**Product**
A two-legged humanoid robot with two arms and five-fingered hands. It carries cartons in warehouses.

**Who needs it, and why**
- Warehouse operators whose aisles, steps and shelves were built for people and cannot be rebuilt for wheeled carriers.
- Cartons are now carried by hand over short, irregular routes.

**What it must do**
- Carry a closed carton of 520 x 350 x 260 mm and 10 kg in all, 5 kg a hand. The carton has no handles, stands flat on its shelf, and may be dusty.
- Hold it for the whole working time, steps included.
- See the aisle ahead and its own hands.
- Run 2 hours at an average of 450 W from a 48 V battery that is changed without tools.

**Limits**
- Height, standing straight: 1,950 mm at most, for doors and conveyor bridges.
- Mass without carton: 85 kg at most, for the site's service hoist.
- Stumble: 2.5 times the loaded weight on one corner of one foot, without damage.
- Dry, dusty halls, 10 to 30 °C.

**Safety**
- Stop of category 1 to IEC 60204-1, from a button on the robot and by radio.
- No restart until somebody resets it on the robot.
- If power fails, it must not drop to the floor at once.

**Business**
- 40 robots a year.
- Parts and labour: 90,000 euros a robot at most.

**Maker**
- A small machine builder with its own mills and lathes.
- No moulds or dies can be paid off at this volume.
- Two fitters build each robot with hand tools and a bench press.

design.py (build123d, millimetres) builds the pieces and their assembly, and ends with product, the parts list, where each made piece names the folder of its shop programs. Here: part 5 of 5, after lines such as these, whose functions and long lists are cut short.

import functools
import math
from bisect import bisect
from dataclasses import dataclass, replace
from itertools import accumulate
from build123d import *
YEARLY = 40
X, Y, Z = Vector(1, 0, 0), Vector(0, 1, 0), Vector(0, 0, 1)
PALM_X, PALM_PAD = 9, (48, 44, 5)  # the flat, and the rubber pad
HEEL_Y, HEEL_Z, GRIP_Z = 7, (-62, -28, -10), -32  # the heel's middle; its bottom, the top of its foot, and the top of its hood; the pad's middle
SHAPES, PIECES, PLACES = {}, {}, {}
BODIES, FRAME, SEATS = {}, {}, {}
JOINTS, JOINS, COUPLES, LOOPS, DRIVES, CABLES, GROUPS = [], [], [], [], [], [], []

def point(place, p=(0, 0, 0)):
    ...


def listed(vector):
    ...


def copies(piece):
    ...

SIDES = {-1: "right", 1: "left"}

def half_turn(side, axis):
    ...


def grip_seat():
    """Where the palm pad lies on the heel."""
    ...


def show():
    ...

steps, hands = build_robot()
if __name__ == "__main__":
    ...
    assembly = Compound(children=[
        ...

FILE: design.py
        *copies("Wrist bearing cap"),  # Wrist bearing cap
        *copies("Wrist housing"),  # Wrist housing
        *copies("Wrist flange"),  # Wrist flange
        *copies("Wrist pitch bearing cap"),  # Wrist pitch bearing cap
        *copies("Wrist pitch housing"),  # Wrist pitch housing
        *copies("Sole plate"),  # Sole plate
        *copies("Waist column"),  # Waist column
        *copies("Thigh spool"),  # Thigh spool
        *copies("Thigh bar"),  # Thigh bar
        *copies("Thigh block"),  # Thigh block
        *copies("Thigh web"),  # Thigh web
        *copies("Shin spacer"),  # Shin spacer
        *copies("Shin front plate"),  # Shin front plate
        *copies("Foot plate"),  # Foot plate
        *copies("Upper arm tube"),  # Upper arm tube
        *copies("Forearm housing"),  # Forearm housing
        *copies("Trunk base"),  # Trunk base
        *copies("Frame front"),  # Frame front
        *copies("Frame rear"),  # Frame rear
        *copies("Leg journal cover"),  # Leg journal cover
        *copies("Leg cover"),  # Leg cover
        *copies("Shoulder cover"),  # Shoulder cover
        *copies("Arm cover"),  # Arm cover
        *copies("Wrist cover"),  # Wrist cover
        *copies("Ankle block"),  # Ankle block
        *copies("Wrist tube"),  # Wrist tube
        *copies("Battery tray"),  # Battery tray
        *copies("Board shelf"),  # Board shelf
        *copies("Shoulder plate"),  # Shoulder plate
        *copies("Neck plate"),  # Neck plate
        *copies("Leg carrier"),  # Leg carrier
        *copies("Shoulder carrier"),  # Shoulder carrier
        *copies("Arm carrier"),  # Arm carrier
        *copies("Wrist carrier"),  # Wrist carrier
        *copies("Wrist yoke"),  # Wrist yoke
        *copies("Back plate"),  # Back plate
        *copies("Ankle cross"),  # Ankle cross
        *copies("Heel axle"),  # Heel axle
        *copies("Leg shaft"),  # Leg shaft
        *copies("Shoulder shaft"),  # Shoulder shaft
        *copies("Arm shaft"),  # Arm shaft
        *copies("Elbow shaft"),  # Elbow shaft
        *copies("Wrist shaft"),  # Wrist shaft
        *copies("Wrist pitch shaft"),  # Wrist pitch shaft
        *copies("Coupling bar"),  # Coupling bar
        *copies("Leg wire tube"),  # Leg wire tube
        *copies("Leg outer shim"),  # Leg outer shim
        *copies("Leg inner shim"),  # Leg inner shim
        *copies("Hip wire tube"),  # Hip wire tube
        *copies("Shoulder wire tube"),  # Shoulder wire tube
        *copies("Shoulder outer shim"),  # Shoulder outer shim
        *copies("Shoulder inner shim"),  # Shoulder inner shim
        *copies("Arm wire tube"),  # Arm wire tube
        *copies("Arm outer shim"),  # Arm outer shim
        *copies("Arm inner shim"),  # Arm inner shim
        *copies("Elbow wire tube"),  # Elbow wire tube
        *copies("Wrist wire tube"),  # Wrist wire tube
        *copies("Wrist outer shim"),  # Wrist outer shim
        *copies("Wrist inner shim"),  # Wrist inner shim
        *copies("Wrist pitch wire tube"),  # Wrist pitch wire tube
        *copies("Power board"),  # Power board
        *copies("Leg driver"),  # Leg driver
        *copies("Shoulder driver"),  # Shoulder driver
        *copies("Arm driver"),  # Arm driver
        *copies("Wrist driver"),  # Wrist driver
        *copies("Chest shell"),  # Chest shell
        *copies("Back shell"),  # Back shell
        *copies("Battery hatch"),  # Battery hatch
        *copies("Shoulder cap right"),  # Shoulder cap right
        *copies("Shoulder cap left"),  # Shoulder cap left
        *copies("Shoulder lid"),  # Shoulder lid
        *copies("Knee cover"),  # Knee cover
        *copies("Knee ring"),  # Knee ring
        *copies("Pelvis cover right"),  # Pelvis cover right
        *copies("Pelvis cover left"),  # Pelvis cover left
        *copies("Thigh cover right"),  # Thigh cover right
        *copies("Thigh cover left"),  # Thigh cover left
        *copies("Hub cap"),  # Hub cap
        *copies("Armhole bezel right"),  # Armhole bezel right
        *copies("Armhole bezel left"),  # Armhole bezel left
        *copies("Arm collar"),  # Arm collar
        *copies("Elbow cap"),  # Elbow cap
        *copies("Forearm sleeve"),  # Forearm sleeve
        *copies("Wrist cuff"),  # Wrist cuff
        *copies("Camera bracket"),  # Camera bracket
        *copies("Visor frame"),  # Visor frame
        *copies("Collar"),  # Collar
        *copies("Head shell"),  # Head shell
        *copies("Foot shell"),  # Foot shell
        *copies("Palm right"),  # Palm right
        *copies("Palm left"),  # Palm left
        *copies("Heel cap"),  # Heel cap
        *copies("Thumb base right"),  # Thumb base right
        *copies("Thumb base left"),  # Thumb base left
        *copies("Thumb tip"),  # Thumb tip
        *copies("Palm heel"),  # Palm heel
        *copies("Inner phalanx"),  # Inner phalanx
        *copies("Outer phalanx"),  # Outer phalanx
        *copies("Lidar bezel"),  # Lidar bezel
        *copies("Visor"),  # Visor
        *copies("Sole"),  # Sole
        *copies("Finger pad"),  # Finger pad
        *copies("Palm pad"),  # Palm pad
        *copies("Leg reducer ring"),  # Leg reducer ring
        *copies("Leg reducer output"),  # Leg reducer output
        *copies("Leg reducer input"),  # Leg reducer input
        *copies("Leg stator"),  # Leg stator
        *copies("Leg rotor"),  # Leg rotor
        *copies("Leg input seal"),  # Leg input seal
        *copies("Leg tube seal"),  # Leg tube seal
        *copies("Leg output bearing inner ring"),  # Leg output bearing inner ring
        *copies("Leg output bearing outer ring"),  # Leg output bearing outer ring
        *copies("Leg seal"),  # Leg seal
        *copies("Leg rotor bearing inner ring"),  # Leg rotor bearing inner ring
        *copies("Leg rotor bearing outer ring"),  # Leg rotor bearing outer ring
        *copies("Leg rotor encoder"),  # Leg rotor encoder
        *copies("Leg output encoder"),  # Leg output encoder
        *copies("Leg mouth bush"),  # Leg mouth bush
        *copies("Leg socket"),  # Leg socket
        *copies("Leg eye plug"),  # Leg eye plug
        *copies("Leg wave spring"),  # Leg wave spring
        *copies("Leg O-ring"),  # Leg O-ring
        *copies("Shoulder reducer ring"),  # Shoulder reducer ring
        *copies("Shoulder reducer output"),  # Shoulder reducer output
        *copies("Shoulder reducer input"),  # Shoulder reducer input
        *copies("Shoulder stator"),  # Shoulder stator
        *copies("Shoulder rotor"),  # Shoulder rotor
        *copies("Shoulder input seal"),  # Shoulder input seal
        *copies("Shoulder tube seal"),  # Shoulder tube seal
        *copies("Shoulder output bearing inner ring"),  # Shoulder output bearing inner ring
        *copies("Shoulder output bearing outer ring"),  # Shoulder output bearing outer ring
        *copies("Shoulder seal"),  # Shoulder seal
        *copies("Shoulder rotor bearing inner ring"),  # Shoulder rotor bearing inner ring
        *copies("Shoulder rotor bearing outer ring"),  # Shoulder rotor bearing outer ring
        *copies("Shoulder rotor encoder"),  # Shoulder rotor encoder
        *copies("Shoulder output encoder"),  # Shoulder output encoder
        *copies("Shoulder mouth bush"),  # Shoulder mouth bush
        *copies("Shoulder socket"),  # Shoulder socket
        *copies("Shoulder eye plug"),  # Shoulder eye plug
        *copies("Shoulder wave spring"),  # Shoulder wave spring
        *copies("Shoulder O-ring"),  # Shoulder O-ring
        *copies("Ankle reducer ring"),  # Ankle reducer ring
        *copies("Ankle reducer output"),  # Ankle reducer output
        *copies("Ankle reducer input"),  # Ankle reducer input
        *copies("Ankle stator"),  # Ankle stator
        *copies("Ankle rotor"),  # Ankle rotor
        *copies("Ankle input seal"),  # Ankle input seal
        *copies("Ankle tube seal"),  # Ankle tube seal
        *copies("Arm reducer ring"),  # Arm reducer ring
        *copies("Arm reducer output"),  # Arm reducer output
        *copies("Arm reducer input"),  # Arm reducer input
        *copies("Arm stator"),  # Arm stator
        *copies("Arm rotor"),  # Arm rotor
        *copies("Arm input seal"),  # Arm input seal
        *copies("Arm tube seal"),  # Arm tube seal
        *copies("Arm output bearing inner ring"),  # Arm output bearing inner ring
        *copies("Arm output bearing outer ring"),  # Arm output bearing outer ring
        *copies("Arm seal"),  # Arm seal
        *copies("Arm rotor bearing inner ring"),  # Arm rotor bearing inner ring
        *copies("Arm rotor bearing outer ring"),  # Arm rotor bearing outer ring
        *copies("Arm rotor encoder"),  # Arm rotor encoder
        *copies("Arm output encoder"),  # Arm output encoder
        *copies("Arm mouth bush"),  # Arm mouth bush
        *copies("Arm socket"),  # Arm socket
        *copies("Arm eye plug"),  # Arm eye plug
        *copies("Arm wave spring"),  # Arm wave spring
        *copies("Arm O-ring"),  # Arm O-ring
        *copies("Elbow reducer ring"),  # Elbow reducer ring
        *copies("Elbow reducer output"),  # Elbow reducer output
        *copies("Elbow reducer input"),  # Elbow reducer input
        *copies("Elbow stator"),  # Elbow stator
        *copies("Elbow rotor"),  # Elbow rotor
        *copies("Elbow input seal"),  # Elbow input seal
        *copies("Elbow tube seal"),  # Elbow tube seal
        *copies("Wrist reducer ring"),  # Wrist reducer ring
        *copies("Wrist reducer output"),  # Wrist reducer output
        *copies("Wrist reducer input"),  # Wrist reducer input
        *copies("Wrist stator"),  # Wrist stator
        *copies("Wrist rotor"),  # Wrist rotor
        *copies("Wrist input seal"),  # Wrist input seal
        *copies("Wrist tube seal"),  # Wrist tube seal
        *copies("Wrist output bearing inner ring"),  # Wrist output bearing inner ring
        *copies("Wrist output bearing outer ring"),  # Wrist output bearing outer ring
        *copies("Wrist seal"),  # Wrist seal
        *copies("Wrist rotor bearing inner ring"),  # Wrist rotor bearing inner ring
        *copies("Wrist rotor bearing outer ring"),  # Wrist rotor bearing outer ring
        *copies("Wrist rotor encoder"),  # Wrist rotor encoder
        *copies("Wrist output encoder"),  # Wrist output encoder
        *copies("Wrist mouth bush"),  # Wrist mouth bush
        *copies("Wrist socket"),  # Wrist socket
        *copies("Wrist eye plug"),  # Wrist eye plug
        *copies("Wrist wave spring"),  # Wrist wave spring
        *copies("Wrist O-ring"),  # Wrist O-ring
        *copies("Wrist pitch reducer ring"),  # Wrist pitch reducer ring
        *copies("Wrist pitch reducer output"),  # Wrist pitch reducer output
        *copies("Wrist pitch reducer input"),  # Wrist pitch reducer input
        *copies("Wrist pitch stator"),  # Wrist pitch stator
        *copies("Wrist pitch rotor"),  # Wrist pitch rotor
        *copies("Wrist pitch input seal"),  # Wrist pitch input seal
        *copies("Wrist pitch tube seal"),  # Wrist pitch tube seal
        *copies("Ankle grommet"),  # Ankle grommet
        *copies("Lead bush 1"),  # Lead bush 1
        *copies("Lead bush 1.5"),  # Lead bush 1.5
        *copies("Lead bush 2.5"),  # Lead bush 2.5
        *copies("Yoke bush"),  # Yoke bush
        *copies("Neck bush"),  # Neck bush
        *copies("Cover bush"),  # Cover bush
        *copies("Brake body"),  # Brake body
        *copies("Brake disc"),  # Brake disc
        *copies("Outboard bearing inner ring"),  # Outboard bearing inner ring
        *copies("Outboard bearing outer ring"),  # Outboard bearing outer ring
        *copies("Needle bearing inner ring"),  # Needle bearing inner ring
        *copies("Needle bearing outer ring"),  # Needle bearing outer ring
        *copies("Joint ball"),  # Joint ball
        *copies("Joint race"),  # Joint race
        *copies("Knee bumper"),  # Knee bumper
        *copies("Ball spacer"),  # Ball spacer
        *copies("Roll bush"),  # Roll bush
        *copies("Load cell"),  # Load cell
        *copies("Sole screw"),  # Sole screw
        *copies("Thumb screw"),  # Thumb screw
        *copies("Clinch nut"),  # Clinch nut
        *copies("Safety relay"),  # Safety relay
        *copies("Radio stop"),  # Radio stop
        *copies("Foot amplifier"),  # Foot amplifier
        *copies("Battery"),  # Battery
        *copies("Battery dock"),  # Battery dock
        *copies("Computer"),  # Computer
        *copies("Converter"),  # Converter
        *copies("Lidar"),  # Lidar
        *copies("Camera"),  # Camera
        *copies("Magnet"),  # Magnet
        *copies("Fan"),  # Fan
        *copies("Contactor"),  # Contactor
        *copies("Inertial unit"),  # Inertial unit
        *copies("Board spacer"),  # Board spacer
        *copies("Lifting eye"),  # Lifting eye
        *copies("Nut M8"),  # Nut M8
        *copies("Stop button"),  # Stop button
        *copies("Stop button nut"),  # Stop button nut
        *copies("Reset button"),  # Reset button
        *copies("Reset button nut"),  # Reset button nut
        *copies("In-line plug"),  # In-line plug
        *copies("Insert M3x6"),  # Insert M3x6
        *copies("Finger motor"),  # Finger motor
        *copies("Finger motor output"),  # Finger motor output
        *copies("Key"),  # Key
        *copies("Hand controller"),  # Hand controller
        *copies("Carton"),  # Carton
        *copies("Dowel 6x30"),  # Dowel 6x30
        *copies("Screw M3x70"),  # Screw M3x70
        *copies("Screw M5x25"),  # Screw M5x25
        *copies("Screw M4x16"),  # Screw M4x16
        *copies("Tapping screw 2.9x16"),  # Tapping screw 2.9x16
        *copies("Dowel 6x40"),  # Dowel 6x40
        *copies("Screw M6x30"),  # Screw M6x30
        *copies("Screw M5x35"),  # Screw M5x35
        *copies("Screw M6x40"),  # Screw M6x40
        *copies("Button screw M4x12"),  # Button screw M4x12
        *copies("Screw M6x16"),  # Screw M6x16
        *copies("Screw M5x16"),  # Screw M5x16
        *copies("Screw M3x12"),  # Screw M3x12
        *copies("Button screw M3x10"),  # Button screw M3x10
        *copies("Dowel 4x22"),  # Dowel 4x22
        *copies("Screw M3x65"),  # Screw M3x65
        *copies("Screw M3x20"),  # Screw M3x20
        *copies("Tapping screw 2.9x13"),  # Tapping screw 2.9x13
        *copies("Dowel 10x50"),  # Dowel 10x50
        *copies("Set screw M4x8"),  # Set screw M4x8
        *copies("Button screw M3x8"),  # Button screw M3x8
        *copies("Screw M4x25"),  # Screw M4x25
        *copies("Screw M6x25"),  # Screw M6x25
        *copies("Screw M6x20"),  # Screw M6x20
        *copies("Screw M3x10"),  # Screw M3x10
        *copies("Screw M4x8"),  # Screw M4x8
        *copies("Screw M3x8"),  # Screw M3x8
        *copies("Screw M4x12"),  # Screw M4x12
        *copies("Screw M3x14"),  # Screw M3x14
        *copies("Dowel 5x12"),  # Dowel 5x12
        *copies("Dowel 3x18"),  # Dowel 3x18
        *copies("Screw M2x45"),  # Screw M2x45
        *copies("Screw M2x16"),  # Screw M2x16
        *copies("Screw M4x20"),  # Screw M4x20
        *copies("Screw M2.5x16"),  # Screw M2.5x16
        *copies("Tapping screw 2.9x19"),  # Tapping screw 2.9x19
        *copies("Screw M3x60"),  # Screw M3x60
        *copies("Screw M3x75"),  # Screw M3x75
        *copies("Screw M2x10"),  # Screw M2x10
        *copies("Screw M2.5x12"),  # Screw M2.5x12
        *copies("Screw M2.5x8"),  # Screw M2.5x8
        *copies("Dowel 2x10"),  # Dowel 2x10
        *copies("Dowel 3x16"),  # Dowel 3x16
        *copies("Screw M2x6"),  # Screw M2x6
        *copies("Screw M2.5x6"),  # Screw M2.5x6
        *copies("Screw M2.5x10"),  # Screw M2.5x10
    ])

    product = {
        "name": "Warehouse humanoid",
        "yearly": YEARLY,
        "pieces": PIECES,
        "bodies": BODIES,
        "joins": JOINS,
        # The shoulders' dowel holes take their last reaming through both plates, with the bare frame screwed together
        "tolerances": {"together": [[plate, "Shoulder plate"] for plate in ("Frame front", "Frame rear")]},
        "joints": JOINTS,
        "loops": LOOPS,
        "couples": COUPLES,
        "drives": DRIVES,
        # Rails. The battery's own button switches everything; it is charged through the well in its hatch, or changed after two thumb screws, with the robot hung by its eyes.
        #   48 V drives  battery, 25 Ah, 100 A fuse > dock > two contactors in series in the plus lead (6 mm cables) > power board; 9 A on average, 100 A peak
        #   48 V logic   battery, 5 A fuse > dock's two small poles > power board (4 mm cable); stays live after a stop. It feeds two converters, each through a fuse of its own
        #   12 V, 8.3 A  3 A fuse > the 100 W converter, which the frame's front plate cools (4 mm cables): computer, lidar and camera, 4.2 A
        #   12 V, 5 A    1 A fuse > step-down converter on the power board, 0.9 A in all: contactor coils 0.5 A, safety relay and radio stop 0.15 A (4 mm cable),
        #                and behind a 0.5 A fuse the fans, 0.25 A (two wires each). A fault of computer or fans leaves the stop circuit alive
        #   5 V, 0.1 A   computer: inertial unit (2 mm cable)
        #   12 V, 3.3 V  made on each joint driver, for its gates, controller, current amplifiers and encoder chips
        # Data: five CAN pairs run from the computer to the power board (4 mm cable), and on to a plug beside each branch's; waist and neck share one, whose
        # two spare sockets take its terminators. The lidar has its own lead (3 mm), the camera a coax through both neck drives (2 mm).
        # Branches: each cable holds 48 V and a CAN pair, and runs from one driver's twin socket through the hollow shaft to the next. Its power cores are
        # 2.5 mm2 (7 and 6 mm cables, 30 A), 1.5 (5 mm, 16 A), 0.75 (4 mm, 10 A) and 0.34 (3 mm, 3 A); where a branch thins past its fuse, it leaves by the driver's fused pin.
        # Currents in the motors are rated / peak; the bus carries only their power, and the controller keeps each branch under its fuse.
        #   each leg     30 A fuse, XT60, 7 and 6 mm: hip yaw, hip roll, hip pitch, knee (Leg driver, 17 / 50 A); 10 A slow fuse on the knee's driver, 4 mm: two ankle cranks
        #                (Shoulder driver, 4 / 12 A); 1 A fuse on the lower one's, 3 mm: the foot's amplifier with its four load cells (1.5 mm leads)
        #   each arm     10 A fuse, XT30, 5 and 4 mm: shoulder pitch and roll (Shoulder driver, 6 / 12 A), arm twist, elbow, forearm twist (Arm driver, 5.4 / 11 A);
        #                3 A fuse on the last one's, 3 mm: wrist pitch and yaw (Wrist driver, 1.8 and 1.4 / 3 A), then the hand's controller with six finger motors and their encoders
        #   waist        10 A fuse, XT30, 4 mm (Leg driver)
        #   neck         3 A fuse, XT30, 3 mm: yaw and pitch (Wrist driver)
        # A lead is plugged into its drive before the cover goes on. Those from hip to knee and from shoulder roll to arm twist are two halves with an in-line plug
        # The forearm twist takes the bus on its outer plug, through a slot in the forearm's housing; that lead meets the elbow's at the in-line plug under the elbow cap
        # The fine wires of the motors' thermistors and the fingers' encoders run with the motors' own
        # In a drive the motor's three wires go through the carrier straight to the driver's three half bridges, and the brake's two to its own switch;
        # two chips under the driver read the rotor's and the output's encoder rings. Braking energy goes back into the battery.
        # Stop: the button and the radio stop (3 mm cables) are in series in both channels of the safety relay. Its first contact tells the computer (2 mm cable), which
        # sets the load down and crouches; 3 s later the other two break both contactor coils whatever the computer does, and the arms' brakes close.
        # If the 48 V fail, each driver lives on its motor's back voltage and shorts the phases, so that the legs sink damped.
        # At power-up and after a stop the relay stays open until the reset button, on the back under the stop button, is pressed and let go (two wires to its
        # monitored reset input); the drivers then stay off until the computer enables them.
        "cables": CABLES,
        "order": GROUPS + steps,
        # The rated 10 kg are squeezed between the palm pads, abreast of their centre, with 106 N a side for the whole carry: twice what clean card (0.95) needs, and enough for
        # a step of 1.3 g on dusty card (0.6). The fingertips only lie on, with 4 N of that. With the arm's own weight it takes 10 N m at the wrist pitch, 38 at the elbow,
        # 20 at the arm twist and 34 at the shoulder roll, under their rated 12, 42, 28 and 45; in the step wrist and elbow take 11 and 41.
        "tools": [{"on": f"Palm heel-{n}", "at": listed(point(FRAME[hand] * Pos(0, HEEL_Y, 0) * half_turn(side, Z) * grip_seat().location, (0, 0, PALM_PAD[2]))), "payload_kg": 5}
                  for n, (side, hand) in enumerate(zip(SIDES, hands), 1)],
        "balances": True,
        "show": show(),
        "spec": {"grams": 65500, "size": [None, None, 1700], "volts": 48, "watts": 450, "run_hours": 2},
    }
